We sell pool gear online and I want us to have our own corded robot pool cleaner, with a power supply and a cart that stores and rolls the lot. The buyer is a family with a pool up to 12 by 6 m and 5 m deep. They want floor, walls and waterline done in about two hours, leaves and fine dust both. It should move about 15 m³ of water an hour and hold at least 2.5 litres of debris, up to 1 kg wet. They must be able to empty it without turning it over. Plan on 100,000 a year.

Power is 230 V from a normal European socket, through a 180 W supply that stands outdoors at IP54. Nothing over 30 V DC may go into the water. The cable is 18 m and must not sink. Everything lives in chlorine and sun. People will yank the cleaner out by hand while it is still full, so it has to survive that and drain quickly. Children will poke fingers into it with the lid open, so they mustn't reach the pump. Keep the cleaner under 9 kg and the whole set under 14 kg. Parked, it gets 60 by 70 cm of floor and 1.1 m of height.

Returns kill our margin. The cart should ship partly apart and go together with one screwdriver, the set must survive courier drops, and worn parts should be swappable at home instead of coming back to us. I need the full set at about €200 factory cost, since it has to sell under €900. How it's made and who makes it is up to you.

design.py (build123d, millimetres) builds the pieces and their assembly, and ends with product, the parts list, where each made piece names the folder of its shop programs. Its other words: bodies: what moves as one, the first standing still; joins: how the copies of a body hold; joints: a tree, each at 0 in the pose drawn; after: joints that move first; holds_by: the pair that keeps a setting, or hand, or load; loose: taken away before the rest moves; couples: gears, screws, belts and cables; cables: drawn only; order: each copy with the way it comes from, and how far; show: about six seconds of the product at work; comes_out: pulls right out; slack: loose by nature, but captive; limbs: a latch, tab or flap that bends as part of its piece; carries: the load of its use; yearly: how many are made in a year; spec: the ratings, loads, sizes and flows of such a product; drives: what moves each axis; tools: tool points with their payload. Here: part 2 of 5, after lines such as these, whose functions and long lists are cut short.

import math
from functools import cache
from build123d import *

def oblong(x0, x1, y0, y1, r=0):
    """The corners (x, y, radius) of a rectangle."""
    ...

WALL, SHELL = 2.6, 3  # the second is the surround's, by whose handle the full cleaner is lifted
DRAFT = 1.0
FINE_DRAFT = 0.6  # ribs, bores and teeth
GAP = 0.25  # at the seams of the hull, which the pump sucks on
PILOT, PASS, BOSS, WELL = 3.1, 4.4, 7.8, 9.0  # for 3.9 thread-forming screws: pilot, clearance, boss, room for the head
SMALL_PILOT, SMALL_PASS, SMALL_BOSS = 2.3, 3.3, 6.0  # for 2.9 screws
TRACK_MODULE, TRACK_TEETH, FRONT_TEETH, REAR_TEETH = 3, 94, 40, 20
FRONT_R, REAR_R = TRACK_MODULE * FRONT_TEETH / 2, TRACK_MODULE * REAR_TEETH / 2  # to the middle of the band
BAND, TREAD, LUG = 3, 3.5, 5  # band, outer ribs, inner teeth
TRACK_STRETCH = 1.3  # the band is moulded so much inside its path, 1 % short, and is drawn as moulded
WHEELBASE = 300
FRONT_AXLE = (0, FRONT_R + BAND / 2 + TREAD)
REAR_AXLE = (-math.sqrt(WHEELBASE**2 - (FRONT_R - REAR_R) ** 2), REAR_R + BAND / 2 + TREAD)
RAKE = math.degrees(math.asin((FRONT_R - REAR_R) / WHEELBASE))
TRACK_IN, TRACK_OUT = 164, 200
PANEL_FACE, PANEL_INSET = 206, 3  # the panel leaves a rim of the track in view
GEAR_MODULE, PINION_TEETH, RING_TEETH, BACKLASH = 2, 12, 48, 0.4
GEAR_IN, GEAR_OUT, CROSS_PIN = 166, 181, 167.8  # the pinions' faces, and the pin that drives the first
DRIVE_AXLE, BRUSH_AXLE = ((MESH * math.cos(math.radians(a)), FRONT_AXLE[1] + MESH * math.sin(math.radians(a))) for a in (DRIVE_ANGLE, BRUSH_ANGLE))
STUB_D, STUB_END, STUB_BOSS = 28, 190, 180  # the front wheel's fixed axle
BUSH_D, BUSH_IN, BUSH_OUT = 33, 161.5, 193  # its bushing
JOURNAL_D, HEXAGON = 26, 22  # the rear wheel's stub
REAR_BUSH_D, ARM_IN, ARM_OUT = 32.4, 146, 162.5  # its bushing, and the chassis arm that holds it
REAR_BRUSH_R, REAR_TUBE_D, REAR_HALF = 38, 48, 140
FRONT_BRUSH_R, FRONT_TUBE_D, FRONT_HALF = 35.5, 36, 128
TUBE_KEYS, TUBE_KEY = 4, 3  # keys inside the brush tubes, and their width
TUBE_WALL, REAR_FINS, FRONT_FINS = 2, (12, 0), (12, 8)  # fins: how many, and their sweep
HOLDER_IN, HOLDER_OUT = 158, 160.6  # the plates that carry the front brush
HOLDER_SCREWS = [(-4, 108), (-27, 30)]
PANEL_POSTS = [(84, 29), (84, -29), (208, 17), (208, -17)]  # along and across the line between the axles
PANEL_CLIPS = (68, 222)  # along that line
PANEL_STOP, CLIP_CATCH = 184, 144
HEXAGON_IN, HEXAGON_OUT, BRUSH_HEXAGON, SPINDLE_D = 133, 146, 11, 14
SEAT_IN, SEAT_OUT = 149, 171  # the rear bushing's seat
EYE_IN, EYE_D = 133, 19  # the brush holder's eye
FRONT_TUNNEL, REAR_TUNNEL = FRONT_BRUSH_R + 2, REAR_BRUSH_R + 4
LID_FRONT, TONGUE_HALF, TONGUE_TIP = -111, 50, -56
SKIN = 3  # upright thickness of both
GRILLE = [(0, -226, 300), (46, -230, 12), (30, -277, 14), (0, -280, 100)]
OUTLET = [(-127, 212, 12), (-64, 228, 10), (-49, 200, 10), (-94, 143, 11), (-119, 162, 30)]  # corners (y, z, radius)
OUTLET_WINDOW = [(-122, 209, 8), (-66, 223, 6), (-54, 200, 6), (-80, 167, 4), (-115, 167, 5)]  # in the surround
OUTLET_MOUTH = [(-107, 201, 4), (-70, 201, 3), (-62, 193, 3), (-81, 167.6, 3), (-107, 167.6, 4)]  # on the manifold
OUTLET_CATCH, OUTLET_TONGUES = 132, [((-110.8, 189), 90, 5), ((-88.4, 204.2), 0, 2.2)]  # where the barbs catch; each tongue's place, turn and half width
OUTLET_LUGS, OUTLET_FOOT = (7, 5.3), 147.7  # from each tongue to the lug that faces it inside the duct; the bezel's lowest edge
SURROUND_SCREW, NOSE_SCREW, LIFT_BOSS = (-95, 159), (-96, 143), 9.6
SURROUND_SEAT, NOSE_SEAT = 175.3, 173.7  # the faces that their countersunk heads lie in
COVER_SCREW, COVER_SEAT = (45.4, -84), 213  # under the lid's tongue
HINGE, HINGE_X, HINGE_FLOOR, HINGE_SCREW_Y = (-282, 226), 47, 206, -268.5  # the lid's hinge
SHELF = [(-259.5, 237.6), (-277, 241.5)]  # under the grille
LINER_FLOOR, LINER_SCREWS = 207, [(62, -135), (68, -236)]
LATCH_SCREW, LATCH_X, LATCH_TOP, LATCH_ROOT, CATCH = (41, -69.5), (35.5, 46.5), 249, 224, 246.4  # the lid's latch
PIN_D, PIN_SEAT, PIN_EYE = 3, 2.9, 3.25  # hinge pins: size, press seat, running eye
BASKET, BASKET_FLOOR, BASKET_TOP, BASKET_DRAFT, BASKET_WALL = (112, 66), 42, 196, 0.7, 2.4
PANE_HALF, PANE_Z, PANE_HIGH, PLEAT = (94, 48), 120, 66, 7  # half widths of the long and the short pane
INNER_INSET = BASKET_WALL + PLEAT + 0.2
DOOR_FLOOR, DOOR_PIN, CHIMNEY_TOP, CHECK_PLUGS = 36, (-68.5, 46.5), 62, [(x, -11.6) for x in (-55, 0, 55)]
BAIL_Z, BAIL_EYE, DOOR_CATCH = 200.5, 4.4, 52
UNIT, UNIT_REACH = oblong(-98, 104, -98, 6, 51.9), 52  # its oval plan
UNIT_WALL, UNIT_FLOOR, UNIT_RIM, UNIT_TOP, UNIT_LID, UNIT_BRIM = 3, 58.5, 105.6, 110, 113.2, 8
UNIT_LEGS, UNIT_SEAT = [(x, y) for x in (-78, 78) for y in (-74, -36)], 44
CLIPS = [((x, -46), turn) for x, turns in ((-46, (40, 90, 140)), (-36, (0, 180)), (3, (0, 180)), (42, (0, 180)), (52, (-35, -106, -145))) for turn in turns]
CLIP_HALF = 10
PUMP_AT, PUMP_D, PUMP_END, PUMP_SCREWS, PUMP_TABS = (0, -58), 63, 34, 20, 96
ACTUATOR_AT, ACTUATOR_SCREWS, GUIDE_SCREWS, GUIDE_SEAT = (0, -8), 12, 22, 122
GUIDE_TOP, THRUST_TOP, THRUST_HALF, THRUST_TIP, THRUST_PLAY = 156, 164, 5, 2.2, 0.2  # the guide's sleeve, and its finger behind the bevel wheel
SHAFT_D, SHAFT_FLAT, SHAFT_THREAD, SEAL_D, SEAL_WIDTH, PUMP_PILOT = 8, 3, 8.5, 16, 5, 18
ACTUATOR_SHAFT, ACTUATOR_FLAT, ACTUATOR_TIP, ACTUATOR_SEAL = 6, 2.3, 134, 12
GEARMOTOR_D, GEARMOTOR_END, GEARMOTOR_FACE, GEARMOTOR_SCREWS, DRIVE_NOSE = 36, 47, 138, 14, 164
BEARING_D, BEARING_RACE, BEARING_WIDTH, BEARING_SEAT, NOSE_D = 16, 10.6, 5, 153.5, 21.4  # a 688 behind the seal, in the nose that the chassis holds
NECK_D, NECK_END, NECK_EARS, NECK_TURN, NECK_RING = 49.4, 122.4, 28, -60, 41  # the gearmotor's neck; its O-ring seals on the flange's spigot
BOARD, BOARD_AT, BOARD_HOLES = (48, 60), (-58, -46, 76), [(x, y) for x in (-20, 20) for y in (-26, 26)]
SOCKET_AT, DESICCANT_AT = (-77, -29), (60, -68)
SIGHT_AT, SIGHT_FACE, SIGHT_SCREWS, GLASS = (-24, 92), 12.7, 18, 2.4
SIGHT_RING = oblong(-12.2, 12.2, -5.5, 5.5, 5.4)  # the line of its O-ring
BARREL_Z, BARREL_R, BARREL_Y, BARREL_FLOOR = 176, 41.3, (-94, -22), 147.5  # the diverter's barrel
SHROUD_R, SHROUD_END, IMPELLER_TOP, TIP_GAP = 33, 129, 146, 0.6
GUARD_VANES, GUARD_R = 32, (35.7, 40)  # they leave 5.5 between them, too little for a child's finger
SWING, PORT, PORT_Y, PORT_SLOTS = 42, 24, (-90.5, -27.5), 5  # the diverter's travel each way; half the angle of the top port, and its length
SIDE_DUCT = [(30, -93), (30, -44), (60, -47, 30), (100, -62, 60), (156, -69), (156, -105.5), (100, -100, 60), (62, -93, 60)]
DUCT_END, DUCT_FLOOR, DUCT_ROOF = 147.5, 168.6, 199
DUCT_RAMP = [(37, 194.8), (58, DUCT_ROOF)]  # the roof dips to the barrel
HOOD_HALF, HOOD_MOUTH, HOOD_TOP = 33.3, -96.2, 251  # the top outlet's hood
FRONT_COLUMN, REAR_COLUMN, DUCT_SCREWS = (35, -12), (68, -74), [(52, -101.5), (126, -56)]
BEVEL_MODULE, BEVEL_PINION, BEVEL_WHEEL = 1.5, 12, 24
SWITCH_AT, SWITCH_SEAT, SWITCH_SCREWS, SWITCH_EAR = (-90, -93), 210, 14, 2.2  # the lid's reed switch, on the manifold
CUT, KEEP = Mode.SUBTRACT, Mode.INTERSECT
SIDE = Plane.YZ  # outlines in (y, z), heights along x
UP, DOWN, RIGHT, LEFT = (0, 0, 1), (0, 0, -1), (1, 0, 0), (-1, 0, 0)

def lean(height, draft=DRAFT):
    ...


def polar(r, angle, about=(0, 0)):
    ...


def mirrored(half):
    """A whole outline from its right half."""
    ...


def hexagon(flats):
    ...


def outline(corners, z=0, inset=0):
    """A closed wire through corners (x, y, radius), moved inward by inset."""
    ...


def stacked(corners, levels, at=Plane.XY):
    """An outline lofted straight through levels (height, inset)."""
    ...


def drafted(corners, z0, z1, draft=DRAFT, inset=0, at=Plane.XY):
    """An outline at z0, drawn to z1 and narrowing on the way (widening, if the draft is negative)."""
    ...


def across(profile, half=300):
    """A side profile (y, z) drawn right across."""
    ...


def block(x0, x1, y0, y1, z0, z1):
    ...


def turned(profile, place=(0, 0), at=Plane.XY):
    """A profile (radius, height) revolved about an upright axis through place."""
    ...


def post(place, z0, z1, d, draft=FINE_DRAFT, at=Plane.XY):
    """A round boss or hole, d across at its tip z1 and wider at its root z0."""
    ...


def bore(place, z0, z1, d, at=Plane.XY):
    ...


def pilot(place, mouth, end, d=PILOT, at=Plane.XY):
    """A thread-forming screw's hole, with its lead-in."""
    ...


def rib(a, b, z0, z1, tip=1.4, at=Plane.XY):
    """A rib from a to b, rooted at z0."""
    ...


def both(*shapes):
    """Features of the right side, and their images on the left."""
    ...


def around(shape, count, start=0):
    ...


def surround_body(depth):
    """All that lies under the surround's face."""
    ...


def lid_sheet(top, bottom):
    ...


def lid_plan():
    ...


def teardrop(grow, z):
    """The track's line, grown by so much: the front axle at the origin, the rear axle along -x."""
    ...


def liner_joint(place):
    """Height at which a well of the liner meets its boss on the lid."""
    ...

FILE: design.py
def make_lid():
    under = lid_sheet(-1.5, -80)
    with BuildPart() as lid:
        add(lid_sheet(0, -SKIN) & lid_plan())
        # Wall that closes the duct over the manifold's hood
        add(rib((-HOOD_HALF, HOOD_MOUTH + 1.8), (HOOD_HALF, HOOD_MOUTH + 1.8), 280, HOOD_TOP + GAP, 1.6) & under)
        # Bosses for the liner and the latch
        add(both(*(post(p, 280, liner_joint(p), BOSS) & under for p in LINER_SCREWS), post(LATCH_SCREW, 280, LATCH_TOP, SMALL_BOSS) & under))
        # Window for the grille, and screw holes
        add([drafted(mirrored(GRILLE), 220, 290, 0),
             *both(*(pilot(p, liner_joint(p), liner_joint(p) + 11.6) for p in LINER_SCREWS), pilot(LATCH_SCREW, LATCH_TOP, LATCH_TOP + 9, SMALL_PILOT))], mode=CUT)
    return lid.part


def grille_slots():
    """Two rows, either side of a cross rib."""
    room = drafted(mirrored(GRILLE), 230, 280, -FINE_DRAFT, 3.4)
    bars = [rib((x, -290), (x, -220), 230, 280, 1.1) for x in range(-30, 31, 10)]
    return [(room & drafted(oblong(-60, 60, y0, y1), 230, 280, -FINE_DRAFT)).cut(*bars) for y0, y1 in ((-255.5, -220), (-290, -258))]


def make_top_grille():
    with BuildPart() as grille:
        # Body, and the flange that the liner holds under the lid
        add(lid_sheet(1, -4) & drafted(mirrored(GRILLE), 236, 280, FINE_DRAFT, 0.15))
        add(lid_sheet(-SKIN - 0.05, -4.6) & drafted(mirrored(GRILLE), 220, 280, 0, -4))
        add(grille_slots(), mode=CUT)
    return grille.part


HINGE_ARM = [(-230, LINER_FLOOR), (-263, LINER_FLOOR), (-266, HINGE[1] - 4), (HINGE[0] - 4, HINGE[1] - 4, 3.9), (HINGE[0] - 4, HINGE[1] + 4.1, 3.9),
             (-258, HINGE[1] + 5.1)]


def hinge_bore():
    return bore(HINGE, HINGE_X - 9, 150, PIN_EYE, SIDE)


def hinge_mouth():
    """The eyes are open above: a lid that is forced past its stop springs off its pins"""
    y, z = HINGE
    return across([(y - 1.4, z), (y + 1.4, z), (y + 1.4, z + 1.4), (y + 2, z + 6), (y - 2, z + 6), (y - 1.4, z + 1.4)]) & block(HINGE_X - 9, 150, -300, -250, 200,
        250)


def duct_shelf(inset):
    """It carries the duct on over the surround's ledge, under the grille's rear slots."""
    (y0, z0), (y1, z1) = SHELF
    room = [(y0 + 8, z0 + inset - 2), (y1 + inset, z1 + inset - 0.4), (y1 + inset - 0.3, 270), (y0 + 8, 270)]
    body = [(y0 + 2.5, LINER_FLOOR), (y0 + 0.4, LINER_FLOOR), (y0, z0), (y1, z1), (y1 + 0.3, 270), (y0 + 2.5, 270)]
    return across(room if inset else body) & drafted(mirrored(GRILLE), 200, 271, -FINE_DRAFT if inset else FINE_DRAFT, inset - 1.6)


def make_lid_liner():
    tray = mirrored([(37.6, HOOD_MOUTH - 1.5), (37.6, -113), (121, -113, 8), (121, -259, 10)])
    with BuildPart() as liner:
        # A tray that closes the basket's mouth
        add(drafted(tray, LINER_FLOOR, LINER_FLOOR + 8) - drafted(tray, LINER_FLOOR + 2.4, LINER_FLOOR + 9, -DRAFT, 2.2))
        add(drafted(oblong(-34, 34, -116, -90), LINER_FLOOR + 2.4, LINER_FLOOR + 9, -DRAFT), mode=CUT)
        # The top outlet's duct, whose walls come down beside the manifold's hood
        x = HOOD_HALF + 3.2
        duct = [(x, -190, 20), (48.4, -226, 20), (48.4, -258.6, 4)]
        walls = drafted(mirrored([(x, HOOD_MOUTH + 4), *duct]), LINER_FLOOR, 275, FINE_DRAFT) - drafted(mirrored([(x, -80), *duct]), LINER_FLOOR - 1, 276,
            -FINE_DRAFT, 2.8)
        room = lid_sheet(-SKIN - 0.15, -80) - (lid_sheet(5, -4.7) & drafted(mirrored(GRILLE), 220, 280, 0, -4.5))
        add([walls & room, duct_shelf(0) & room])
        add(duct_shelf(2.2), mode=CUT)
        # Screw wells and hinge arms
        add(both(*(post(p, LINER_FLOOR + 1, liner_joint(p), WELL + 4.4) for p in LINER_SCREWS),
                 *(rib((x, -290), (x, -232), LINER_FLOOR, 236, 2.5) & across(HINGE_ARM) for x in (HINGE_X - 6, HINGE_X + 6))))
        add(both(hinge_bore(), hinge_mouth(), *(hole for p in LINER_SCREWS
            for hole in (post(p, LINER_FLOOR - 1, liner_joint(p) - WALL, WELL), bore(p, 220, 270, PASS)))), mode=CUT)
    return liner.part


def make_hinge_block():
    """Its hinge pin lies along z; y is up from the pocket's floor, x forward from the screw."""
    eye = (HINGE[0] - HINGE_SCREW_Y, HINGE[1] - HINGE_FLOOR - 2.5)
    with BuildPart() as hinge:
        # Foot, eye and the web between them
        add(turned([(0, 0), (BOSS / 2, 0), (BOSS / 2, -12.6), (0, -13.8)], at=Plane.XZ))
        add([post(eye, 0, s * 4, 7.6, 2) for s in (-1, 1)])
        add(drafted([(-3, 4), (3, 12.5), (eye[0] + 2, eye[1] + 2), (eye[0] - 2.5, eye[1] - 2)], -1.5, 1.5, 0))
        add([bore(eye, -5, 5, PIN_SEAT), pilot((0, 0), 0, -11.6, at=Plane.XZ)], mode=CUT)
    return hinge.part


def latch_sides():
    return stacked(oblong(*LATCH_X, -80, -40), [(215, lean(CATCH - 215, FINE_DRAFT)), (CATCH, 0), (265, lean(265 - CATCH, FINE_DRAFT))])


def latch_slot():
    """Between the two limbs of a leg."""
    return across([(TONGUE_TIP + y, z, *r) for y, z, *r in ((-1.9, 265), (-2.4, LATCH_ROOT - 2, 1.8), (-6.2, LATCH_ROOT - 2, 1.8), (-6.7, 265))])


def make_lid_latch():
    """Two U-shaped legs with square barbs. A finger pulls the paddle between them back, and the basket's springs lift the lid ajar."""
    foot, back = LATCH_ROOT - 5, LATCH_SCREW[1] - TONGUE_TIP - 4
    leg = [(-0.5, 265), (-0.3, CATCH), (1.6, CATCH), (1.6, CATCH - 0.8), (-0.3, CATCH - 6), (-0.6, foot, 4), (-9.4, foot, 4), (-9.8, CATCH), (back, CATCH),
           (back + 0.1, LATCH_TOP), (-5, LATCH_TOP), (-5, 265)]
    paddle = [(-0.5, 265), (-0.3, CATCH), (-3, CATCH), (-3, 265)]
    profile = lambda corners: across([(TONGUE_TIP + y, *rest) for y, *rest in corners])
    with BuildPart() as latch:
        add([*both(profile(leg) & latch_sides()), profile(paddle) & block(-LATCH_X[0] - 1, LATCH_X[0] + 1, -70, -40, CATCH + 1.6, 270)])
        add([latch_slot(), *both(bore(LATCH_SCREW, 240, 260, SMALL_PASS))], mode=CUT)
        add(lid_sheet(-SKIN - 0.5, -80), mode=KEEP)
    return latch.part


def flank(out):
    """The surround as a solid, moved out to the right."""
    return Pos(out, 0, 0) * surround_body(0)


def funnel(inset):
    return Solid.make_loft([SIDE * outline(OUTLET_MOUTH, DUCT_END - 0.1 * (inset > 0), inset), SIDE * outline(OUTLET_WINDOW, 160, inset + 0.5),
                            SIDE * outline(OUTLET_WINDOW, 186, inset + 0.2)], ruled=True)


def tongue_frames():
    """For each snap tongue of the right outlet: its frame, with y away from the manifold, and half its width."""
    return [(Plane(SIDE.location * Pos(*place) * Rot(0, 0, turn)), half) for place, turn, half in OUTLET_TONGUES]


def barb_shadows():
    """The mould reaches each barb through the funnel's wall."""
    return [drafted(oblong(-half, half, -1.8, 0), OUTLET_CATCH, 162, -FINE_DRAFT, at=frame) for frame, half in tongue_frames()]


@cache
def make_right_outlet():
    louvres = [rib((y + 4, 140), (y - 14, 232), DUCT_END - 1, 186, 1.2, SIDE) for y in range(-108, -44, 8)]
    with BuildPart() as outlet:
        # The bezel, which lies on the surround
        add((drafted(OUTLET, 153, 190, 1.5, -0.4, SIDE) & flank(3.6)) - flank(0.12))
        # The funnel to the manifold
        add(funnel(0) & flank(1))
        # Two tongues, which snap behind ribs on the manifold
        tongue = [(-0.8, 158), (-0.8, OUTLET_CATCH - 1), (0.8, OUTLET_CATCH - 5), (2, OUTLET_CATCH - 5), (2.6, 158)]
        for (frame, half), shadow in zip(tongue_frames(), barb_shadows()):
            add(frame * (across(tongue) & drafted(oblong(-half, half, -2, 4), OUTLET_CATCH - 5, 158, -FINE_DRAFT, 0.1)))
            add(shadow, mode=CUT)
        # Its passage, between the louvres
        add([void.cut(*louvres) for void in (funnel(2), drafted(OUTLET, 150, 190, -FINE_DRAFT, 5, SIDE) - flank(1.6))], mode=CUT)
        # A lug inside the duct keeps each tongue on its rib
        lug = [(1.6, DUCT_END), (0, DUCT_END), (0, DUCT_END - 3), (-1, DUCT_END - 4), (-1.7, DUCT_END - 4), (-1.8, DUCT_END + 1.2), (1.6, DUCT_END + 1.2)]
        add([frame * Pos(0, -reach) * across(lug, 2.6) for (frame, _), reach in zip(tongue_frames(), OUTLET_LUGS)])
        # Room for the surround's screw, and a flat for the gate
        add([bore(SURROUND_SCREW, 170, SURROUND_SEAT + 0.2, 8, SIDE), block(160, 190, -110, -80, 140, OUTLET_FOOT)], mode=CUT)
    return outlet.part


def make_left_outlet():
    return mirror(make_right_outlet(), Plane.YZ)


# ---------------------------------------------------------------- running gear
def involute(module, teeth, r):
    """Half the angle, in degrees, that a standard tooth takes at radius r."""
    inv = lambda a: math.tan(a) - a
    pressure = math.radians(20)
    return math.degrees(math.pi / (2 * teeth) + inv(pressure) - inv(math.acos(min(module * teeth / 2 * math.cos(pressure) / r, 1))))


def toothed(teeth, flank_points, z):
    """A gear's outline from one flank: (radius, half angle) at root, middle and tip."""
    edges = []
    for k in range(teeth):
        p = lambda i, side, k=k: (*polar(flank_points[i][0], 360 * k / teeth + side * flank_points[i][1]), z)
        edges += [Edge.make_three_point_arc(p(0, -1), p(1, -1), p(2, -1)), Edge.make_line(p(2, -1), p(2, 1)), Edge.make_three_point_arc(p(2, 1), p(1, 1), p(0, 1)),
                  Edge.make_line(p(0, 1), p(0, -1, k + 1))]
    return Wire(edges)


def spur(teeth, radii, thin, z0, z1, grow):
    """Involute teeth, thinned by thin, from z0 to z1, where they have grown by grow."""
    flanks = lambda more: [(r + more, involute(GEAR_MODULE, teeth, r) + math.degrees((more - thin / 2) / r)) for r in radii]
    return Solid.make_loft([toothed(teeth, flanks(0), z0), toothed(teeth, flanks(grow), z1)], ruled=True)


def on_track(s):
    """Place and outward angle at s along the track, from its front."""
    bend, run = math.radians(90 + RAKE) * FRONT_R, -REAR_AXLE[0]
    if s <= bend:
        return polar(FRONT_R, math.degrees(s / FRONT_R)), math.degrees(s / FRONT_R)
    if s <= bend + run:
        return polar(s - bend, 180 + RAKE, polar(FRONT_R, 90 + RAKE)), 90 + RAKE
    angle = 90 + RAKE + math.degrees((s - bend - run) / REAR_R)
    return polar(REAR_R, angle, (-WHEELBASE, 0)), angle


def make_track():
    pitch, inner, outer = teardrop(0, 0).length / TRACK_TEETH, -BAND / 2 - TRACK_STRETCH, BAND / 2 - TRACK_STRETCH
    lug = drafted([(inner + 0.5, -1.7), (inner + 0.5, 1.7), (inner - LUG, 1), (inner - LUG, -1)], TRACK_IN, TRACK_OUT - 4, 0)
    tread = Solid.make_loft([Plane.YZ * outline(oblong(-w, w, TRACK_IN + end, TRACK_OUT - end), x)
                             for x, w, end in ((outer - 0.9, 3.6, 0.2), (BAND / 2 + TREAD, 1.1, 2.5))], ruled=True)
    places = []
    for k in range(TRACK_TEETH):
        (x, y), angle = on_track(min(k, TRACK_TEETH - k) * pitch)
        side = 1 if k <= TRACK_TEETH / 2 else -1
        places.append(Pos(x, side * y) * Rot(0, 0, side * angle))
    with BuildPart() as track:
        extrude(Face(teardrop(outer, TRACK_IN), [teardrop(inner, TRACK_IN)]), TRACK_OUT - TRACK_IN, dir=UP)
        # Teeth inside, cross ribs outside
        add([*(place * lug for place in places), *(place * tread for place in places[::2])])
    return track.part


FLANGE_IN, FLANGE_OUT, WHEEL_SIDE, WEB = TRACK_OUT - 3.4, TRACK_OUT - 0.4, TRACK_IN + 0.3, 185.4


def sprocket(r, teeth):
    """The rim that carries the track, with a flange outside."""
    tip, root = r - BAND / 2 - 0.02, r - BAND / 2 - LUG - 0.3
    rim = turned([(0, WHEEL_SIDE), (root - 0.55, WHEEL_SIDE), (root, FLANGE_IN), (tip - 0.05, FLANGE_IN), (tip - 0.05, FLANGE_OUT - 0.8), (tip - 1.1, FLANGE_OUT),
                  (0, FLANGE_OUT)])
    tooth = drafted([(root - 1, -1.85), (math.sqrt(tip**2 - 1.6**2), -1.6), (math.sqrt(tip**2 - 1.6**2), 1.6), (root - 1, 1.85)], FLANGE_IN + 0.5, WHEEL_SIDE,
                    FINE_DRAFT)
    return rim.fuse(*around(tooth, teeth, 180 / teeth))


def front_bush_face(z):
    return BUSH_D + 2 * lean(BUSH_OUT - z, FINE_DRAFT)


def make_front_wheel():
    pitch_r = GEAR_MODULE * RING_TEETH / 2
    with BuildPart() as wheel:
        add(sprocket(FRONT_R, FRONT_TEETH))
        # Ring gear, and the dish outside the web
        add([spur(RING_TEETH, (pitch_r - 1.2, pitch_r + 0.6, pitch_r + 2.55), -BACKLASH / 2, WEB, WHEEL_SIDE - 1, 0.23),
             post((0, 0), FLANGE_OUT + 1, WEB + WALL, 2 * pitch_r + 4.4, 2)], mode=CUT)
        # Hub
        add([post((0, 0), WEB + 1, end, BUSH_D + 5.6) for end in (WHEEL_SIDE, BUSH_OUT - 0.3)])
        # Four windows
        add(around(drafted([(20, 0, 7), (42, -17, 3), (47.5, 0, 40), (42, 17, 3)], WEB + WALL + 1, WEB - 1, 2), 4, 45), mode=CUT)
        # Ribs
        add([r for a, b in (((18.5, 0), (51, 0)), ((18, 6), (48.5, 15)), ((18, -6), (48.5, -15))) for r in around(rib(a, b, WEB + 1, BUSH_OUT - 1.5), 4)])
        # Bore, with its lead-in
        add(turned([(0, WHEEL_SIDE - 1), (front_bush_face(WHEEL_SIDE) / 2 + 1, WHEEL_SIDE - 0.1), (front_bush_face(WHEEL_SIDE + 1) / 2 + 0.22, WHEEL_SIDE + 1),
                    (BUSH_D / 2 + 0.1, BUSH_OUT), (0, BUSH_OUT)]), mode=CUT)
    return wheel.part


def make_front_bushing():
    with BuildPart() as bushing:
        add(turned([(0, BUSH_IN), (19, BUSH_IN), (19, TRACK_IN), (front_bush_face(TRACK_IN) / 2, TRACK_IN), (BUSH_D / 2, BUSH_OUT - 0.5),
                    (BUSH_D / 2 - 0.5, BUSH_OUT), (0, BUSH_OUT)]))
        add(post((0, 0), BUSH_IN - 1, BUSH_OUT + 1, STUB_D + 0.05), mode=CUT)
        add(around(drafted(oblong(11.8, 15, -1.5, 1.5), BUSH_OUT - 2, STUB_END - 11), 2))  # lugs in the stub's slots
    return bushing.part


def make_wheel_disc():
    with BuildPart() as disc:
        add(turned([(PASS / 2, STUB_BOSS), (6.4, STUB_BOSS), (6.8, BUSH_OUT), (20, BUSH_OUT), (20, BUSH_OUT + 1.8), (19.4, BUSH_OUT + 2.4), (4.7, BUSH_OUT + 2.4),
                    (4.3, STUB_BOSS + 2.4), (PASS / 2, STUB_BOSS + 2.4)]))
        # Keys either side of the bushing's lugs
        add([block(x - 1.5, x + 1.5, y - 0.8, y + 0.8, BUSH_OUT - 2.8, BUSH_OUT + 1) for x in (-11.6, 11.6) for y in (-2.5, 2.5)])
    return disc.part


def journal(z):
    return JOURNAL_D - 2 * lean(SEAT_OUT - z, FINE_DRAFT)


def make_rear_wheel():
    with BuildPart() as wheel:
        add(sprocket(REAR_R, REAR_TEETH))
        # Dish it on both sides of the web
        add([post((0, 0), WHEEL_SIDE - 1, 188, 40.6), post((0, 0), FLANGE_OUT + 1, 190.6, 40, 2)], mode=CUT)
        # Journal and hexagon
        add([post((0, 0), 189, HEXAGON_OUT, journal(HEXAGON_OUT)), post((0, 0), 189, 196, JOURNAL_D),
             drafted(hexagon(HEXAGON), HEXAGON_OUT, HEXAGON_IN, FINE_DRAFT)])
        # Ribs that keep the bushing in its seat
        add(around(rib((12, 0), (16, 0), 189, SEAT_OUT + 2.6, 1.6), 6))
        # Screw well, and six cores that keep the wall even
        add([post((0, 0), 197, HEXAGON_IN + 3, 8), bore((0, 0), 130, 140, PASS),
             *(post(polar(8.5, 60 * k), mouth, end, 4.2) for k in range(6) for mouth, end in ((197, 166), (HEXAGON_IN - 1, 164)))], mode=CUT)
    return wheel.part


def make_rear_bushing():
    with BuildPart() as bushing:
        add(post((0, 0), SEAT_OUT + 2, SEAT_IN, REAR_BUSH_D - 2.4))
        # Crush ribs
        add([r & post((0, 0), SEAT_OUT + 2, SEAT_IN, REAR_BUSH_D + 0.08) for r in around(rib((14, 0), (18, 0), SEAT_OUT + 2, SEAT_IN, 2), 12)])
        add(post((0, 0), SEAT_OUT + 3, SEAT_IN - 1, journal(SEAT_IN - 1) + 0.3), mode=CUT)
    return bushing.part


def panel_clip(along, way):
    """A long blade whose barb catches inside the tub's wall."""
    blade = [(-1.65, PANEL_FACE - 1), (1.65, PANEL_FACE - 1), (1, CLIP_CATCH), (1.8, CLIP_CATCH), (1.8, CLIP_CATCH - 1), (0, CLIP_CATCH - 6), (-0.9, CLIP_CATCH - 6)]
    return drafted([(-along - way * u, z) for u, z in blade], -20, 20, 0, at=Plane.XZ) & drafted(oblong(-along - 9, -along + 9, -7.8, 7.8), PANEL_FACE,
        CLIP_CATCH - 7, FINE_DRAFT)


def make_side_panel():
    edge, inner = TRACK_OUT + 0.6, PANEL_FACE - WALL
    dish = lambda *levels: Solid.make_loft([teardrop(-PANEL_INSET - inset, z) for inset, z in levels], ruled=True)
    with BuildPart() as panel:
        # A shallow dish
        add(dish((0, edge), (0.03, edge + 2.4), (2, PANEL_FACE - 1.2), (5.9, PANEL_FACE)))
        add(dish((2, edge - 1), (2.6, edge + 1.4), (5.9, inner)), mode=CUT)
        # A fine line round its face
        add(dish((7.4, PANEL_FACE - 0.4), (6.7, PANEL_FACE + 1)) - dish((7.7, PANEL_FACE - 1), (8.7, PANEL_FACE + 1)), mode=CUT)
        # Ribs, four pegs, a ring over the rear wheel and two clips
        add([*(rib((-55, 31.5 * s), (-272, 11 * s), inner + 0.5, inner - 2.6) for s in (-1, 1)), rib((-70, 0), (-220, 0), inner + 0.5, inner - 2.6),
             *(turned([(2.5, inner + 0.5), (5.3, inner + 0.5), (5.1, PANEL_STOP), (4.4, PANEL_STOP), (4.3, PANEL_STOP - 7), (3.8, PANEL_STOP - 8),
                       (2.8, PANEL_STOP - 8)], (-u, v)) for u, v in PANEL_POSTS),
             turned([(10.5, inner + 0.5), (12, inner + 0.5), (12, inner - 2.6), (10.5, inner - 2.6)], (-WHEELBASE, 0)),
             *(panel_clip(u, way) for u, way in zip(PANEL_CLIPS, (-1, 1)))])
    return panel.part


def pinion_teeth():
    r = GEAR_MODULE * PINION_TEETH / 2
    return spur(PINION_TEETH, (r - 2.5, r - 0.1, r + 2), BACKLASH / 2, GEAR_OUT, GEAR_IN, -lean(GEAR_OUT - GEAR_IN, FINE_DRAFT))


def flatted(z0, z1, d, flat, draft=0):
    """The hole for a shaft end with a flat toward +x."""
    return post((0, 0), z0, z1, d, draft) & drafted(oblong(-d, flat, -d, d), z1, z0, -draft)


def make_drive_pinion():
    slot = drafted(oblong(-8.15, 8.15, -PIN_D / 2 - 0.05, PIN_D / 2 + 0.05), CROSS_PIN + PIN_D / 2 + 0.2, GEAR_IN - 1, -FINE_DRAFT)
    with BuildPart() as pinion:
        add(pinion_teeth())
        # Bore, slot for the cross pin and screw hole
        add([post((0, 0), GEAR_IN - 1, GEAR_OUT - 2.5, SHAFT_D + 0.04), slot, bore((0, 0), 170, 190, PASS)], mode=CUT)
        # Eight cores; those over the slot come from outside
        add([post(polar(6.8, 45 * k), *((GEAR_IN - 1, GEAR_OUT - 2) if k % 4 else (GEAR_OUT + 1, CROSS_PIN + 3.5)), 2.8) for k in range(8)], mode=CUT)
    return pinion.part


def make_brush_pinion():
    with BuildPart() as pinion:
        add(pinion_teeth())
        add([drafted(hexagon(BRUSH_HEXAGON + 0.15), GEAR_OUT - 2.5, GEAR_IN - 1, -FINE_DRAFT), bore((0, 0), 170, 190, PASS)], mode=CUT)
    return pinion.part


def tube_end(tube_d, half, flange_d):
    """A flange with the spigot that is pressed into a brush tube, slotted for its keys; holes let the tube flood and drain."""
    r = tube_d / 2 - TUBE_WALL + 0.04
    slots = around(drafted(oblong(r - 3.4, r + 1, -TUBE_KEY / 2 - 0.05, TUBE_KEY / 2 + 0.05), half, half - 19, -FINE_DRAFT), TUBE_KEYS)
    holes = around(post((r - 4.5, 0), half + WALL + 1, half - 1, 2.6), TUBE_KEYS, 180 / TUBE_KEYS)
    return turned([(0, half + WALL), (flange_d / 2, half + WALL), (flange_d / 2, half), (r, half), (r, half - 8), (r - 0.2, half - 17), (r - 0.8, half - 18),
                   (r - 2.1, half - 18), (r - 2.5, half), (0, half)]).cut(*slots, *holes)


def make_rear_plug():
    with BuildPart() as end:
        add(tube_end(REAR_TUBE_D, REAR_HALF, REAR_TUBE_D + 7))
        # Thrust collar, hexagon socket and screw boss
        add([post((0, 0), REAR_HALF + 1, ARM_IN - 0.8, 30.5), drafted(hexagon(HEXAGON + 5), REAR_HALF + 1, HEXAGON_IN - WALL),
             post((0, 0), HEXAGON_IN - 1, HEXAGON_IN - 14, BOSS)])
        add([drafted(hexagon(HEXAGON + 0.2), HEXAGON_OUT, HEXAGON_IN, FINE_DRAFT), pilot((0, 0), HEXAGON_IN, HEXAGON_IN - 15)], mode=CUT)
    return end.part


def spindle(z):
    return SPINDLE_D - 2 * lean(z - EYE_IN, FINE_DRAFT)


def brush_plug(end):
    return tube_end(FRONT_TUBE_D, FRONT_HALF, FRONT_TUBE_D + 12).fuse(post((0, 0), FRONT_HALF + 1, end, spindle(end))) - post((0, 0), FRONT_HALF - 1, end - 2.4, 8)


def make_brush_drive_plug():
    with BuildPart() as end:
        add(brush_plug(GEAR_IN - 0.3))
        add(drafted(hexagon(BRUSH_HEXAGON), GEAR_OUT - 2.5, GEAR_IN - 0.3, -FINE_DRAFT))
        add(pilot((0, 0), GEAR_OUT - 2.5, GEAR_IN - 6), mode=CUT)
    return end.part


def make_brush_idle_plug():
    with BuildPart() as end:
        add(brush_plug(HOLDER_IN))
    return end.part


def make_brush_bush():
    with BuildPart() as bush:
        add(turned([(spindle(EYE_IN - 2) / 2 + 0.15, EYE_IN - 2), (12, EYE_IN - 2), (12, EYE_IN), (EYE_D / 2 + 0.04, EYE_IN),
                    (EYE_D / 2 + 0.04 - lean(15, FINE_DRAFT), EYE_IN + 15), (EYE_D / 2 - 0.6, EYE_IN + 16), (spindle(EYE_IN + 16) / 2 + 0.15, EYE_IN + 16)]))
    return bush.part


HOLDER_WAY = -18  # the brush module comes in from this side


def holder_eye():
    return post(BRUSH_AXLE, EYE_IN - 1, HOLDER_OUT + 1, EYE_D - 2 * lean(HOLDER_OUT + 1 - EYE_IN, FINE_DRAFT))


@cache
def make_right_holder():
    with BuildPart() as holder:
        with BuildSketch(Plane.XY.offset(HOLDER_IN)):
            with Locations(FRONT_AXLE):
                Circle(FRONT_R - 0.5)
            with Locations(polar(-40, HOLDER_WAY, FRONT_AXLE)):
                SlotCenterToCenter(80, 41, rotation=HOLDER_WAY, mode=CUT)
            with Locations((-62, 60), (-42, 110)):
                Rectangle(60, 120, mode=CUT)
            with Locations((-16, 29)):
                SlotCenterToCenter(22, 14)
            with Locations(*HOLDER_SCREWS):
                Circle(PASS / 2, mode=CUT)
        extrude(amount=HOLDER_OUT - HOLDER_IN)
        # Eye for the brush
        add(post(BRUSH_AXLE, HOLDER_IN + 1, EYE_IN, EYE_D + 4.6))
        # Guard round the wheel
        add(turned([(FRONT_R - 2.6, HOLDER_OUT - 1), (FRONT_R - 0.5, HOLDER_OUT - 1), (FRONT_R - 0.5, TRACK_IN - 0.6), (FRONT_R - 2.6, TRACK_IN - 0.6)], FRONT_AXLE)
            & block(-10, 80, 0, 140, 150, 170))
        add(holder_eye(), mode=CUT)
    return holder.part


def make_left_holder():
    return mirror(make_right_holder(), Plane.XZ)

def tube(d, half):
    with BuildPart() as pipe:
        with BuildSketch():
            Circle(d / 2)
            Circle(d / 2 - TUBE_WALL, mode=CUT)
            with PolarLocations(d / 2 - TUBE_WALL - 0.5, TUBE_KEYS):
                Rectangle(TUBE_KEY, TUBE_KEY)
        extrude(amount=half, both=True)
    return pipe.part


def make_rear_tube():
    return tube(REAR_TUBE_D, REAR_HALF)


def make_front_tube():
    return tube(FRONT_TUBE_D, FRONT_HALF)


def sleeve(d, half, r, fins, sweep):
    """A soft sleeve whose fins are slit into tabs, with room for a tie between them; sweep turns the fins into a shallow chevron."""
    edges = [-half, *(s * (7 + k * (half - 7) / 5) for s, ks in ((-1, range(4, -1, -1)), (1, range(5))) for k in ks), half]
    section = lambda z: outline([(d / 2 + 1, -1.2), (r, -0.6), (r, 0.6), (d / 2 + 1, 1.2)], z).rotate(Axis.Z, sweep * abs(z) / half)
    tabs = [Solid.make_loft([section(a + 1.4), section(b - 1.4)], ruled=True) for a, b in zip(edges, edges[1:])]
    with BuildPart() as brush:
        with BuildSketch():
            Circle(d / 2 + 2)
            Circle(0.978 * d / 2, mode=CUT)  # stretched over its tube
        extrude(amount=half, both=True)
        add([fin for tab in tabs for fin in around(tab, fins, 180 / fins - sweep / 2)])
    return brush.part


def make_rear_sleeve():
    return sleeve(REAR_TUBE_D, REAR_HALF - 0.2, REAR_BRUSH_R, *REAR_FINS)


def make_front_sleeve():
    return sleeve(FRONT_TUBE_D, FRONT_HALF - 0.2, FRONT_BRUSH_R, *FRONT_FINS)


# ---------------------------------------------------------------- motor unit
def unit_body(inset):
    """The housing as a solid: its front rises over the brush tunnel, and a well takes the pump motor."""
    bowl = drafted(UNIT, UNIT_TOP + (1 if inset else 0), UNIT_FLOOR + inset, inset=inset) - bore(BRUSH_AXLE, -200, 200, 2 * (FRONT_TUNNEL + 5 + inset), SIDE)
    return bowl.fuse(post(PUMP_AT, UNIT_FLOOR + 5, PUMP_END - 10 + inset, PUMP_D + 9 - 2 * inset))


def neck_bore():
    """It pilots the flange's spigot, behind the gland of the O-ring."""
    r = NECK_RING / 2
    return turned([(0, 76), (r - 0.35, 76), (r + 0.1, NECK_END - 3.8), (r + 0.5, NECK_END - 3.4), (r + 1.9, NECK_END - 3.4), (r + 1.9, NECK_END - 0.5),
                   (r + 2.3, NECK_END), (r + 2.3, NECK_END + 1), (0, NECK_END + 1)], DRIVE_AXLE, SIDE)


NECK_SCREWS = [polar(NECK_EARS, NECK_TURN + a, DRIVE_AXLE) for a in (90, 270)]


SIGHT = Plane((SIGHT_AT[0], SIGHT_FACE, SIGHT_AT[1]), LEFT, (0, 1, 0))  # the face that the glass lies on


def sight_hole():
    return drafted(SIGHT_RING, 1, -11, DRAFT, 1.9, SIGHT)


def make_motor_housing():
    with BuildPart() as housing:
        add(unit_body(0))
        # Brim, neck with its two bosses, and legs
        add([stacked(UNIT, [(UNIT_RIM - 0.2, 1), (UNIT_RIM, -UNIT_BRIM), (UNIT_TOP, 0.15 - UNIT_BRIM)]), post(DRIVE_AXLE, 76, NECK_END, NECK_D, at=SIDE),
             *(post(p, 78, NECK_END, BOSS, at=SIDE) for p in NECK_SCREWS), *(post(p, UNIT_FLOOR + 1, UNIT_SEAT, BOSS) for p in UNIT_LEGS)])
        # Seat of the sight glass, with its two bosses
        add([drafted(SIGHT_RING, 0, -8, -DRAFT, -2.4, SIGHT), *(post((s * SIGHT_SCREWS, 0), -8, 0, SMALL_BOSS + 1.2, at=SIGHT) for s in (-1, 1))])
        add([unit_body(UNIT_WALL), neck_bore()], mode=CUT)
        # Posts for the board
        add([post((BOARD_AT[0] + x, BOARD_AT[1] + y), UNIT_FLOOR + 1, BOARD_AT[2], SMALL_BOSS) for x, y in BOARD_HOLES])
        # O-ring grooves, sight hole and screw holes
        add([drafted(UNIT, UNIT_TOP - 2.3, UNIT_TOP + 1, -2, -4.6) - drafted(UNIT, UNIT_TOP - 3, UNIT_TOP + 2, 2, -0.6), sight_hole(),
             drafted(SIGHT_RING, -1.15, 1, -2, -1, SIGHT) - drafted(SIGHT_RING, -2, 2, 2, 0.97, SIGHT),
             *(pilot((s * SIGHT_SCREWS, 0), 0, -7.6, SMALL_PILOT, SIGHT) for s in (-1, 1)),
             *(pilot(p, NECK_END, end, at=SIDE) for p, end in zip(NECK_SCREWS, (87, 103.5))), *(pilot(p, UNIT_SEAT, UNIT_FLOOR + 0.4) for p in UNIT_LEGS),
             *(pilot((BOARD_AT[0] + x, BOARD_AT[1] + y), BOARD_AT[2], UNIT_FLOOR + 3, SMALL_PILOT) for x, y in BOARD_HOLES)], mode=CUT)
    return housing.part


def make_sight_glass():
    """It is screwed on from outside, so that the water presses it on its O-ring."""
    with BuildPart() as glass:
        with BuildSketch():
            SlotOverall(2 * SIGHT_SCREWS + 9, 16)
            with GridLocations(2 * SIGHT_SCREWS, 0, 2, 1):
                Circle(SMALL_PASS / 2, mode=CUT)
        extrude(amount=GLASS)
    return glass.part


def column(place, top):
    """A tall boss of the cover, and the hollow under it."""
    return (turned([(0, UNIT_LID - 1), (6, UNIT_LID - 1), (5.4, top - 13), (BOSS / 2 + 0.1, top - 10), (BOSS / 2, top), (0, top)], place),
            [post(place, UNIT_TOP - 1, top - 14, 6), pilot(place, top, top - 11.8)])


def make_motor_cover():
    columns = [column((s * x, y), top) for s in (-1, 1) for (x, y), top in ((FRONT_COLUMN, BARREL_Z - WALL), (REAR_COLUMN, DUCT_FLOOR - WALL))]
    with BuildPart() as cover:
        # Plate, with a lip for the clips
        add(drafted(UNIT, UNIT_TOP, UNIT_LID + 1, 2, -UNIT_BRIM) - drafted(UNIT, UNIT_LID, UNIT_LID + 2, -2, 2.4 - UNIT_BRIM))
        add(drafted(UNIT, UNIT_TOP + 1, UNIT_TOP - 2.5, 5, UNIT_WALL) - drafted(UNIT, UNIT_TOP, UNIT_TOP - 3, -2, UNIT_WALL + 2))  # spigot
        # Each clip's seat: a straight catch in the lip, between two stops
        seats, edge = [Pos(*p) * Rot(0, 0, turn) for p, turn in CLIPS], UNIT_REACH + UNIT_BRIM
        add([seat * drafted(oblong(-CLIP_HALF - 1, CLIP_HALF + 1, 50, edge - 2.3), UNIT_LID, UNIT_LID + 2, -2) for seat in seats], mode=CUT)
        add([seat * rib((s * (CLIP_HALF + 1.1), edge - 7), (s * (CLIP_HALF + 1.1), edge - 1.8), UNIT_LID - 1, UNIT_LID + 2.8, 1.6) for seat in seats
             for s in (-1, 1)])
        # Seal bosses, columns for the duct, posts for the guide and ribs
        add([post(PUMP_AT, UNIT_LID - 1, UNIT_LID + SEAL_WIDTH, SEAL_D + 5, 2), post(ACTUATOR_AT, UNIT_LID - 1, UNIT_LID + 4, ACTUATOR_SEAL + 4.5, 2),
             *(c for c, _ in columns),
             *both(post((GUIDE_SCREWS, ACTUATOR_AT[1]), UNIT_LID - 1, GUIDE_SEAT, SMALL_BOSS),
                   rib((GUARD_R[1] + 2, PUMP_AT[1]), (96, PUMP_AT[1] + 8), UNIT_LID - 1, UNIT_LID + 2.8, 1.8))])
        # Finger guard round the pump's intake; it also centres the shroud
        add([Pos(*PUMP_AT) * vane for vane in around(rib(*((r, 0) for r in GUARD_R), UNIT_LID - 1, SHROUD_END + 4, 1.5), GUARD_VANES, 180 / GUARD_VANES)])
        # Seal seats, shaft holes, the pump motor's pilot and screw holes
        add([*(hole for _, holes in columns for hole in holes), bore(PUMP_AT, UNIT_LID, 130, SEAL_D), bore(PUMP_AT, 100, 120, SHAFT_D + 1),
             bore(PUMP_AT, 100, UNIT_TOP + 1.4, PUMP_PILOT + 0.1), bore(ACTUATOR_AT, UNIT_LID, 130, ACTUATOR_SEAL), bore(ACTUATOR_AT, 100, 120, ACTUATOR_SHAFT + 1),
             bore(SOCKET_AT, 100, 120, 16.3),
             *both(bore((PUMP_SCREWS, PUMP_AT[1]), 100, 120, PASS), bore((ACTUATOR_SCREWS, ACTUATOR_AT[1]), 100, 120, SMALL_PASS),
                   pilot((GUIDE_SCREWS, ACTUATOR_AT[1]), GUIDE_SEAT, UNIT_LID, SMALL_PILOT))], mode=CUT)
    return cover.part


def make_cover_clip():
    """Lying on its side: x points away from the unit, from the brim's edge, and y is up."""
    low, high = UNIT_RIM - 0.02, UNIT_LID + 1.02
    section = [(4.1, low - 2.8, 3), (4.1, high + 2.6, 3), (-7, high + 2), (-7, high + 0.6), (-3.5, high - 0.85), (-2.5, high - 0.85), (-2.5, high), (0.9, high, 0.8),
               (0.9, low, 0.8), (-6, low - 0.13), (-6, low - 2.4)]
    with BuildPart() as clip:
        add(stacked(section, [(-CLIP_HALF, 0.11), (0, 0), (CLIP_HALF, 0.11)]))
    return clip.part


GEARMOTOR_HOLES = [polar(GEARMOTOR_SCREWS, 45 + 90 * k) for k in range(4)]
# Bored in one cut (radius, height): the lead-in, the seal's seat and the bearing's, N7
NOSE_SEATS = [(SEAL_D / 2 + 0.4, DRIVE_NOSE), (SEAL_D / 2, DRIVE_NOSE - 0.4), (SEAL_D / 2, DRIVE_NOSE - SEAL_WIDTH),
              (BEARING_D / 2 - 0.01, DRIVE_NOSE - SEAL_WIDTH - 0.4), (BEARING_D / 2 - 0.01, BEARING_SEAT)]


def make_drive_flange():
    r, face, spigot, nose = GEARMOTOR_D / 2, GEARMOTOR_FACE, NECK_RING / 2, NOSE_D / 2
    with BuildPart() as flange:
        # Spigot, flange, cup for the gearbox and nose; inside the nose, the seat of the seal and the bearing
        add(turned([(r + 0.6, NECK_END - 8), (spigot - 0.6, NECK_END - 8), (spigot - 0.04, NECK_END - 7), (spigot, NECK_END - 3), (spigot, NECK_END), (26, NECK_END),
                    (26, NECK_END + 3), (r + 3.3, NECK_END + 3), (r + 3, face + 2), (r + 2, face + 3), (nose, face + 3),
                    (nose - 0.25, DRIVE_NOSE - 0.6), (nose - 0.8, DRIVE_NOSE), *NOSE_SEATS,
                    (6.7, BEARING_SEAT), (6.6, BEARING_SEAT - 1), (6.7, BEARING_SEAT - 2.6), (7.6, BEARING_SEAT - 2.6), (7.9, face), (r + 0.2, face)]))
        add([*(bore(p, face - 1, face + 5, SMALL_PASS) for p in GEARMOTOR_HOLES), *(bore((0, s * NECK_EARS), 110, 130, 9.3) for s in (-1, 1))], mode=CUT)
    return flange.part


def make_drive_retainer():
    with BuildPart() as retainer:
        with BuildSketch(Plane.XY.offset(NECK_END + 3)):
            Circle(26.5)
            SlotCenterToCenter(2 * NECK_EARS, 13, rotation=90)
            Circle(GEARMOTOR_D / 2 + 3.6, mode=CUT)
        extrude(amount=3)
        # Its bosses key the flange, and end short of the neck so that the screws clamp it
        add([bore((0, s * NECK_EARS), NECK_END + 0.3, NECK_END + 3, 9) for s in (-1, 1)])
        add([bore((0, s * NECK_EARS), 110, 140, PASS) for s in (-1, 1)], mode=CUT)
    return retainer.part


def blade_section(angle, r0, r1, low, high):
    """A radial section of the impeller's helix; it climbs 14 in 84 degrees."""
    z = IMPELLER_TOP - 15.5 + angle / 6
    return Wire.make_polygon([(*polar(r, angle), z + dz) for r, dz in ((r0, low), (r1, low), (r1, high), (r0, high))])


def make_impeller():
    blade = Solid.make_loft([blade_section(a, 5, SHROUD_R + 2, -t, t) for a, t in ((0, 0.7), (21, 1.3), (42, 1.4), (63, 1.2), (84, 0.6))])
    with BuildPart() as impeller:
        # Three blades, trimmed round
        add(around(blade, 3))
        Cylinder(SHROUD_R - TIP_GAP, 400, mode=KEEP)
        # Hub
        add(turned([(0, 124), (6.9, 124), (7.1, 130), (6.9, IMPELLER_TOP - 1), (6, IMPELLER_TOP), (0, IMPELLER_TOP)]))
        # Flatted bore and screw hole
        add([flatted(123, IMPELLER_TOP - 3, SHAFT_D + 0.04, SHAFT_FLAT + 0.02, FINE_DRAFT), bore((0, 0), 130, 150, PASS)], mode=CUT)
    return impeller.part


def barrel(r, inset, way):
    """Half of the diverter's barrel, above (way 1) or under (way -1) its axis."""
    drum = post((0, BARREL_Z), 10, 110, 2 * r, FINE_DRAFT if inset < 0 and way > 0 else 0, Plane.XZ)
    return drum & drafted(oblong(-60, 60, *BARREL_Y), BARREL_Z - way * (inset >= 0), BARREL_Z + 60 if way > 0 else BARREL_FLOOR + inset, FINE_DRAFT, inset)


def duct_end(way):
    """All that lies between the two side outlets."""
    return drafted(oblong(-DUCT_END, DUCT_END, -150, 20), BARREL_Z, BARREL_Z + way * 90, FINE_DRAFT)


def trough(inset):
    return drafted([(46.5, -93), (46.5, -46), (60, -47.5, 30), (100, -67, 60), (156, -82), *SIDE_DUCT[5:]], BARREL_Z + (inset >= 0), DUCT_FLOOR + inset, inset=inset)


def side_duct(inset):
    (x0, low), (x1, high) = DUCT_RAMP
    roof = [(0, 150), (0, low - inset), (x0, low - inset), (x1, high - inset), (200, high - inset), (200, 150)]
    return drafted(SIDE_DUCT, BARREL_Z - (inset >= 0), DUCT_ROOF + 5, inset=inset) & drafted(roof, 0, 150, 0, at=Plane.XZ)


def stub_seats():
    return bore((0, BARREL_Z), 10, 110, 8.4, Plane.XZ)


def make_pump_duct():
    ears = [(s * x, y) for s in (-1, 1) for x, y in (FRONT_COLUMN, *DUCT_SCREWS)]
    with BuildPart() as duct:
        # Lower half of the barrel, the impeller's shroud and the floors of the side ducts
        add([barrel(BARREL_R + WALL, -WALL, -1), post(PUMP_AT, BARREL_FLOOR + 9, SHROUD_END, 2 * (SHROUD_R + 2.4), DRAFT),
             *both(trough(-WALL), drafted(SIDE_DUCT, BARREL_Z - WALL, BARREL_Z, 0, -WALL - 0.1))])
        # Ears and bosses
        add([drafted(oblong(x - 6, x + 6, y - 5.5 - 6 * (y > -90), y + 5.5 + 3 * (y < -90), 3), BARREL_Z - WALL, BARREL_Z, 0) for x, y in ears])
        add(both(*(post(p, BARREL_Z - 1, BARREL_Z - 11, BOSS) for p in DUCT_SCREWS)))
        add(duct_end(-1), mode=KEEP)
        # Water passages, seats for the diverter's stubs and screw holes
        add([barrel(BARREL_R, 0, -1), post(PUMP_AT, 160, SHROUD_END - 1, 2 * SHROUD_R, DRAFT), stub_seats(),
             *both(trough(0), bore(FRONT_COLUMN, 170, 180, PASS), bore(REAR_COLUMN, 160, 170, PASS), *(pilot(p, BARREL_Z, BARREL_Z - 12) for p in DUCT_SCREWS))],
             mode=CUT)
    return duct.part


def hood(inset):
    """The top outlet's hood: its outside (inset 0), or its room, which widens toward the mouth."""
    side = across([(-23 - inset, 200), (-23.5 - inset, 221 - inset / 2, 3), (-66.5 - inset / 3, HOOD_TOP - 2.4 - inset, 20), (-150, HOOD_TOP + 3.9 - inset),
                   (-150, 200)])
    return side & (drafted([(-29.5, -20), (29.5, -20), (31, -160), (-31, -160)], 190, 260,
                           0) if inset else drafted(oblong(-HOOD_HALF, HOOD_HALF, HOOD_MOUTH - 1, -20), 205, 260, FINE_DRAFT))


def hood_room():
    return hood(WALL) - post((0, BARREL_Z), 10, 170, 2 * (BARREL_R + WALL - lean(60, FINE_DRAFT)), at=Plane.XZ)


def top_ports():
    half, bar = BARREL_R * math.sin(math.radians(PORT)), 1.3
    pitch = (PORT_Y[1] - PORT_Y[0] + bar) / PORT_SLOTS
    return [drafted(oblong(-half, half, y, y + pitch - bar, 2), 205, 222, FINE_DRAFT) & barrel(BARREL_R + WALL + 0.1, -WALL, 1)
            for y in (PORT_Y[0] + k * pitch for k in range(PORT_SLOTS))]


def make_manifold():
    ((rear, rear_z), _, rear_half), ((top_y, top), _, top_half) = OUTLET_TONGUES
    with BuildPart() as manifold:
        # Upper half of the barrel, the hood and the side ducts
        add([barrel(BARREL_R + WALL, -WALL, 1), hood(0) & drafted(oblong(-60, 60, BARREL_Y[0] - WALL, 0), BARREL_Z, 270, FINE_DRAFT), *both(side_duct(-WALL))])
        # Ears
        add([drafted(oblong(s * x - 6, s * x + 6, y0 - 5.5 - 6 * (y0 > -90), y0 + 5.5 + 2 * (y0 < -90), 3), BARREL_Z, BARREL_Z + WALL, 0) for s in (-1, 1)
             for x, y0 in (FRONT_COLUMN, *DUCT_SCREWS)])
        # Ribs for the outlets' tongues
        add(both(drafted(oblong(OUTLET_CATCH - 0.1, OUTLET_CATCH + WALL, rear - 0.1, rear + 7), BARREL_Z, rear_z + rear_half + 2, FINE_DRAFT),
                 drafted(oblong(OUTLET_CATCH + 0.02, OUTLET_CATCH + WALL, top_y - top_half - 2, top_y + top_half + 2), DUCT_ROOF + 1, top - 0.05, FINE_DRAFT)))
        add(both(post(COVER_SCREW, DUCT_ROOF - 2, COVER_SEAT, BOSS)))  # bosses for the impeller cover
        switch_posts = [(SWITCH_AT[0] + s * SWITCH_SCREWS, SWITCH_AT[1]) for s in (-1, 1)]
        add([post(p, DUCT_ROOF + 1, SWITCH_SEAT, SMALL_BOSS) for p in switch_posts])
        add(duct_end(1), mode=KEEP)
        # Water passages, seats for the diverter's stubs and screw holes
        add([barrel(BARREL_R, 0, 1), hood_room(), *top_ports(), stub_seats(),
             *(pilot(p, SWITCH_SEAT, DUCT_ROOF + 3, SMALL_PILOT) for p in switch_posts),
             *both(side_duct(0), pilot(COVER_SCREW, COVER_SEAT, DUCT_ROOF + 2), *(bore(p, 170, 180, PASS) for p in (FRONT_COLUMN, *DUCT_SCREWS)))],
             mode=CUT)
    return manifold.part


BEVEL_BACK = ACTUATOR_AT[1] + BEVEL_MODULE * BEVEL_PINION / 2 + 3.4  # y of the wheel's back


def make_diverter():
    """About its axis, which lies along y."""
    r, (back, front) = BARREL_R - 0.8, BARREL_Y
    arch = lambda inset: bore((0, 0), 10, 110, 2 * (r - inset), Plane.XZ) & drafted(oblong(-60, 60, back + 0.9, front - 0.9), -bool(inset), 50, FINE_DRAFT, inset)
    window = r * math.sin(math.radians(PORT))
    with BuildPart() as diverter:
        # A half drum; the lips of its window are rounded inside, like a nozzle
        add(arch(0) - arch(2.4).cut(*both(drafted([(window, 31.5, 3), (window, 45), (30, 45), (30, 31.5)], 10, 110, 0, at=Plane.XZ))))
        # Stubs
        add([bore((0, 0), -back + 3.5, -back - 3.4, 8, Plane.XZ), bore((0, 0), -BEVEL_BACK + 2.4, -front + 3.4, 8, Plane.XZ)])
        # Its window, the flat for the wheel and the holes in the stubs
        add([block(-window, window, *PORT_Y, 30, 45), block(-5, 5, BEVEL_BACK - 10.4, 20, 3, 6),
             bore((0, 0), -back + 4, -back - 1.4, 3.6, Plane.XZ), pilot((0, 0), -BEVEL_BACK + 2.4, -front + 1.4, SMALL_PILOT, Plane.XZ)], mode=CUT)
    return diverter.part


def bevel(teeth, mate, near, far):
    """Straight bevel teeth whose cone has its tip at the origin, from z = near to far."""
    cone, heel = math.atan2(teeth, mate), BEVEL_MODULE * mate / 2
    virtual = teeth / math.cos(cone)
    pitch_r = BEVEL_MODULE * virtual / 2
    flanks = [(r * math.cos(cone) / (heel - (r - pitch_r) * math.sin(cone)), (involute(BEVEL_MODULE, virtual, r) - math.degrees(0.08 / r)) / math.cos(cone))
              for r in (pitch_r - 1.2 * BEVEL_MODULE, pitch_r - 0.1, pitch_r + 0.9 * BEVEL_MODULE)]
    flanks[0] = (flanks[0][0], max(flanks[0][1], flanks[1][1] + 2.2))  # no undercut at the root
    return Solid.make_loft([toothed(teeth, [(slope * z, angle) for slope, angle in flanks], z) for z in (near, far)], ruled=True)


def make_diverter_pinion():
    """z runs down from the diverter's axis."""
    heel, seat, foot = BEVEL_MODULE * BEVEL_WHEEL / 2, BARREL_Z - ACTUATOR_TIP, BARREL_Z - GUIDE_SEAT
    with BuildPart() as pinion:
        add(bevel(BEVEL_PINION, BEVEL_WHEEL, 13, heel))
        add(post((0, 0), heel, foot, 10))
        # Screw well, screw hole and flatted bore
        add([post((0, 0), 12, seat - 2.5, 6), bore((0, 0), 12, foot, SMALL_PASS), flatted(foot + 1, seat, ACTUATOR_SHAFT + 0.04, ACTUATOR_FLAT + 0.02, FINE_DRAFT)],
            mode=CUT)
    return pinion.part


def make_diverter_wheel():
    """z runs forward from the pinion's axis."""
    back = BEVEL_BACK - ACTUATOR_AT[1]
    with BuildPart() as wheel:
        add(bevel(BEVEL_WHEEL, BEVEL_PINION, 4, back))
        add(post((0, 0), back, 3, 2 * 18.3, 2), mode=KEEP)
        add(post((0, 0), 3, back - 2.6, 26, 2), mode=CUT)
        # Hub
        add(post((0, 0), back - 1, back - 10, 12.4))
        add([flatted(0, back - 2.4, 8.06, 3.03, FINE_DRAFT), bore((0, 0), 0, 20, SMALL_PASS)], mode=CUT)
    return wheel.part


def make_pinion_guide():
    """It holds the bevel pair in mesh: its sleeve bears the pinion under the teeth, and its finger takes the wheel's thrust"""
    finger = BEVEL_BACK - ACTUATOR_AT[1] + THRUST_PLAY + THRUST_TIP / 2
    with BuildPart() as guide:
        with BuildSketch(Plane.XY.offset(GUIDE_SEAT)):
            SlotCenterToCenter(2 * GUIDE_SCREWS, 11)
            with GridLocations(2 * GUIDE_SCREWS, 0, 2, 1):
                Circle(SMALL_PASS / 2, mode=CUT)
        extrude(amount=2.2)
        add([post((0, 0), GUIDE_SEAT, GUIDE_TOP, 15.2), rib((-16, 0), (16, 0), GUIDE_SEAT + 1, GUIDE_SEAT + 11, 2.4)])
        # Thrust finger on a web, with a lead-in for the wheel
        add([rib((-THRUST_HALF, finger), (THRUST_HALF, finger), GUIDE_SEAT, THRUST_TOP, THRUST_TIP), rib((0, 0), (0, finger), GUIDE_SEAT, GUIDE_TOP)])
        chamfer(guide.edges().group_by(Axis.Z)[-1].sort_by(Axis.Y)[0], 1)
        add(post((0, 0), GUIDE_TOP + 1, GUIDE_SEAT - 1, 10.4), mode=CUT)
    return guide.part


def bare_board(size, holes):
    with BuildPart() as board:
        with BuildSketch():
            Rectangle(*size)
            with Locations(*holes):
                Circle(1.6, mode=CUT)
        extrude(amount=1.6)
    return board.part


def make_control_board():
    return bare_board(BOARD, BOARD_HOLES)


# ---------------------------------------------------------------- basket
def basket_body(inset, z0=BASKET_FLOOR, z1=BASKET_TOP):
    x, y = BASKET
    return drafted(oblong(-x, x, -y, y, 9 + max(inset - 6, 0)), z0, z1, -BASKET_DRAFT,
                   inset - math.copysign(lean(z0 - BASKET_FLOOR, BASKET_DRAFT), z0 - BASKET_FLOOR))


def pane(k, inset=BASKET_WALL):
    """The plane of the basket's wall k (0 front, 1 left, 2 rear, 3 right), looking out."""
    reach = BASKET[1 - k % 2] - inset + lean(PANE_Z - BASKET_FLOOR, BASKET_DRAFT)
    return Plane(Rot(0, 0, 90 * k) * Pos(0, reach, PANE_Z) * Rot(0, 0, 180) * Rot(90 + BASKET_DRAFT, 0, 0))


def pane_outline(k):
    return oblong(-PANE_HALF[k % 2], PANE_HALF[k % 2], -PANE_HIGH, PANE_HIGH, 3)


def cells(k, bar):
    """The openings of a pane: two rows of four, or of three."""
    half, count = PANE_HALF[k % 2] - 4 + bar / 2, 4 - k % 2
    xs = [half * (2 * i / count - 1) for i in range(count + 1)]
    return [oblong(a + bar / 2, b - bar / 2, *ys, 3) for a, b in zip(xs, xs[1:]) for ys in ((4 - PANE_HIGH, -bar / 2), (bar / 2, PANE_HIGH - 4))]


def make_outer_basket():
    x, y = BASKET
    with BuildPart() as basket:
        add(basket_body(0))
        # Hinge pads, the handle's eyes and the door's catch
        add([*both(drafted(oblong(DOOR_PIN[0] - 3.7, -52, DOOR_PIN[1] - 3.7, DOOR_PIN[1] + 3.7, 3), x - 0.8, x + 3, 2, at=SIDE)),
             *(drafted(oblong(-5, 5, s * (y + 0.7) - 1.2, s * (y + 0.7) + 1.2), BASKET_TOP - 0.5, BAIL_Z + 4.5, FINE_DRAFT) for s in (-1, 1)),
             drafted([(y - 0.5, DOOR_CATCH), (y + 1.2, DOOR_CATCH), (y + 1.2, DOOR_CATCH - 0.8), (y - 0.5, DOOR_CATCH - 4)], -4, 4, 0, at=SIDE)])
        # Hollow, open floor whose lip closes round the inner basket's foot, four windows and pin holes
        add([basket_body(BASKET_WALL, BASKET_FLOOR + 2.4, BASKET_TOP), basket_body(INNER_INSET - 0.15, BASKET_FLOOR - 1, BASKET_FLOOR + 3),
             drafted(oblong(-x, x, -y, y, INNER_INSET + 3), BASKET_FLOOR + 1.6, BASKET_FLOOR + 2.5, -45, INNER_INSET - 0.15),
             *(drafted(pane_outline(k), -1, 4, -2, at=pane(k)) for k in range(4)),
             *both(bore(DOOR_PIN, x - 2, x + 5, PIN_SEAT, SIDE)), bore((0, BAIL_Z), -90, 90, BAIL_EYE, Plane.XZ)], mode=CUT)
    return basket.part


def make_inner_basket():
    with BuildPart() as basket:
        add(basket_body(INNER_INSET, BASKET_FLOOR + 0.3, BASKET_TOP + 1))
        # Flange and collar
        add([drafted(oblong(-BASKET[0], BASKET[0], -BASKET[1], BASKET[1], 9), BASKET_TOP, BASKET_TOP + 2.4, 0, -1.8),
             drafted(oblong(-BASKET[0], BASKET[0], -BASKET[1], BASKET[1], 13), BASKET_TOP + 1, LINER_FLOOR, 2, INNER_INSET - 2.5)])
        # Hollow, recesses for the handle's eyes, notches over the outer basket's wall, and windows
        add([basket_body(INNER_INSET + 2, BASKET_FLOOR - 1, LINER_FLOOR + 1),
             *around(block(-5.3, 5.3, BASKET[1] - 6.4, 80, BASKET_TOP + 0.9, 210), 2), *around(block(-5.3, 5.3, BASKET[1] - 0.65, 80, 190, 210), 2),
             *(drafted(cell, -1, 2.6, -2, at=pane(k, INNER_INSET + 2)) for k in range(4) for cell in cells(k, 5))], mode=CUT)
    return basket.part


def make_coarse_mesh():
    with BuildPart() as mesh:
        add(basket_body(INNER_INSET + 2, 50, 190))
        add(basket_body(INNER_INSET + 2.4, 49, 191), mode=CUT)
    return mesh.part
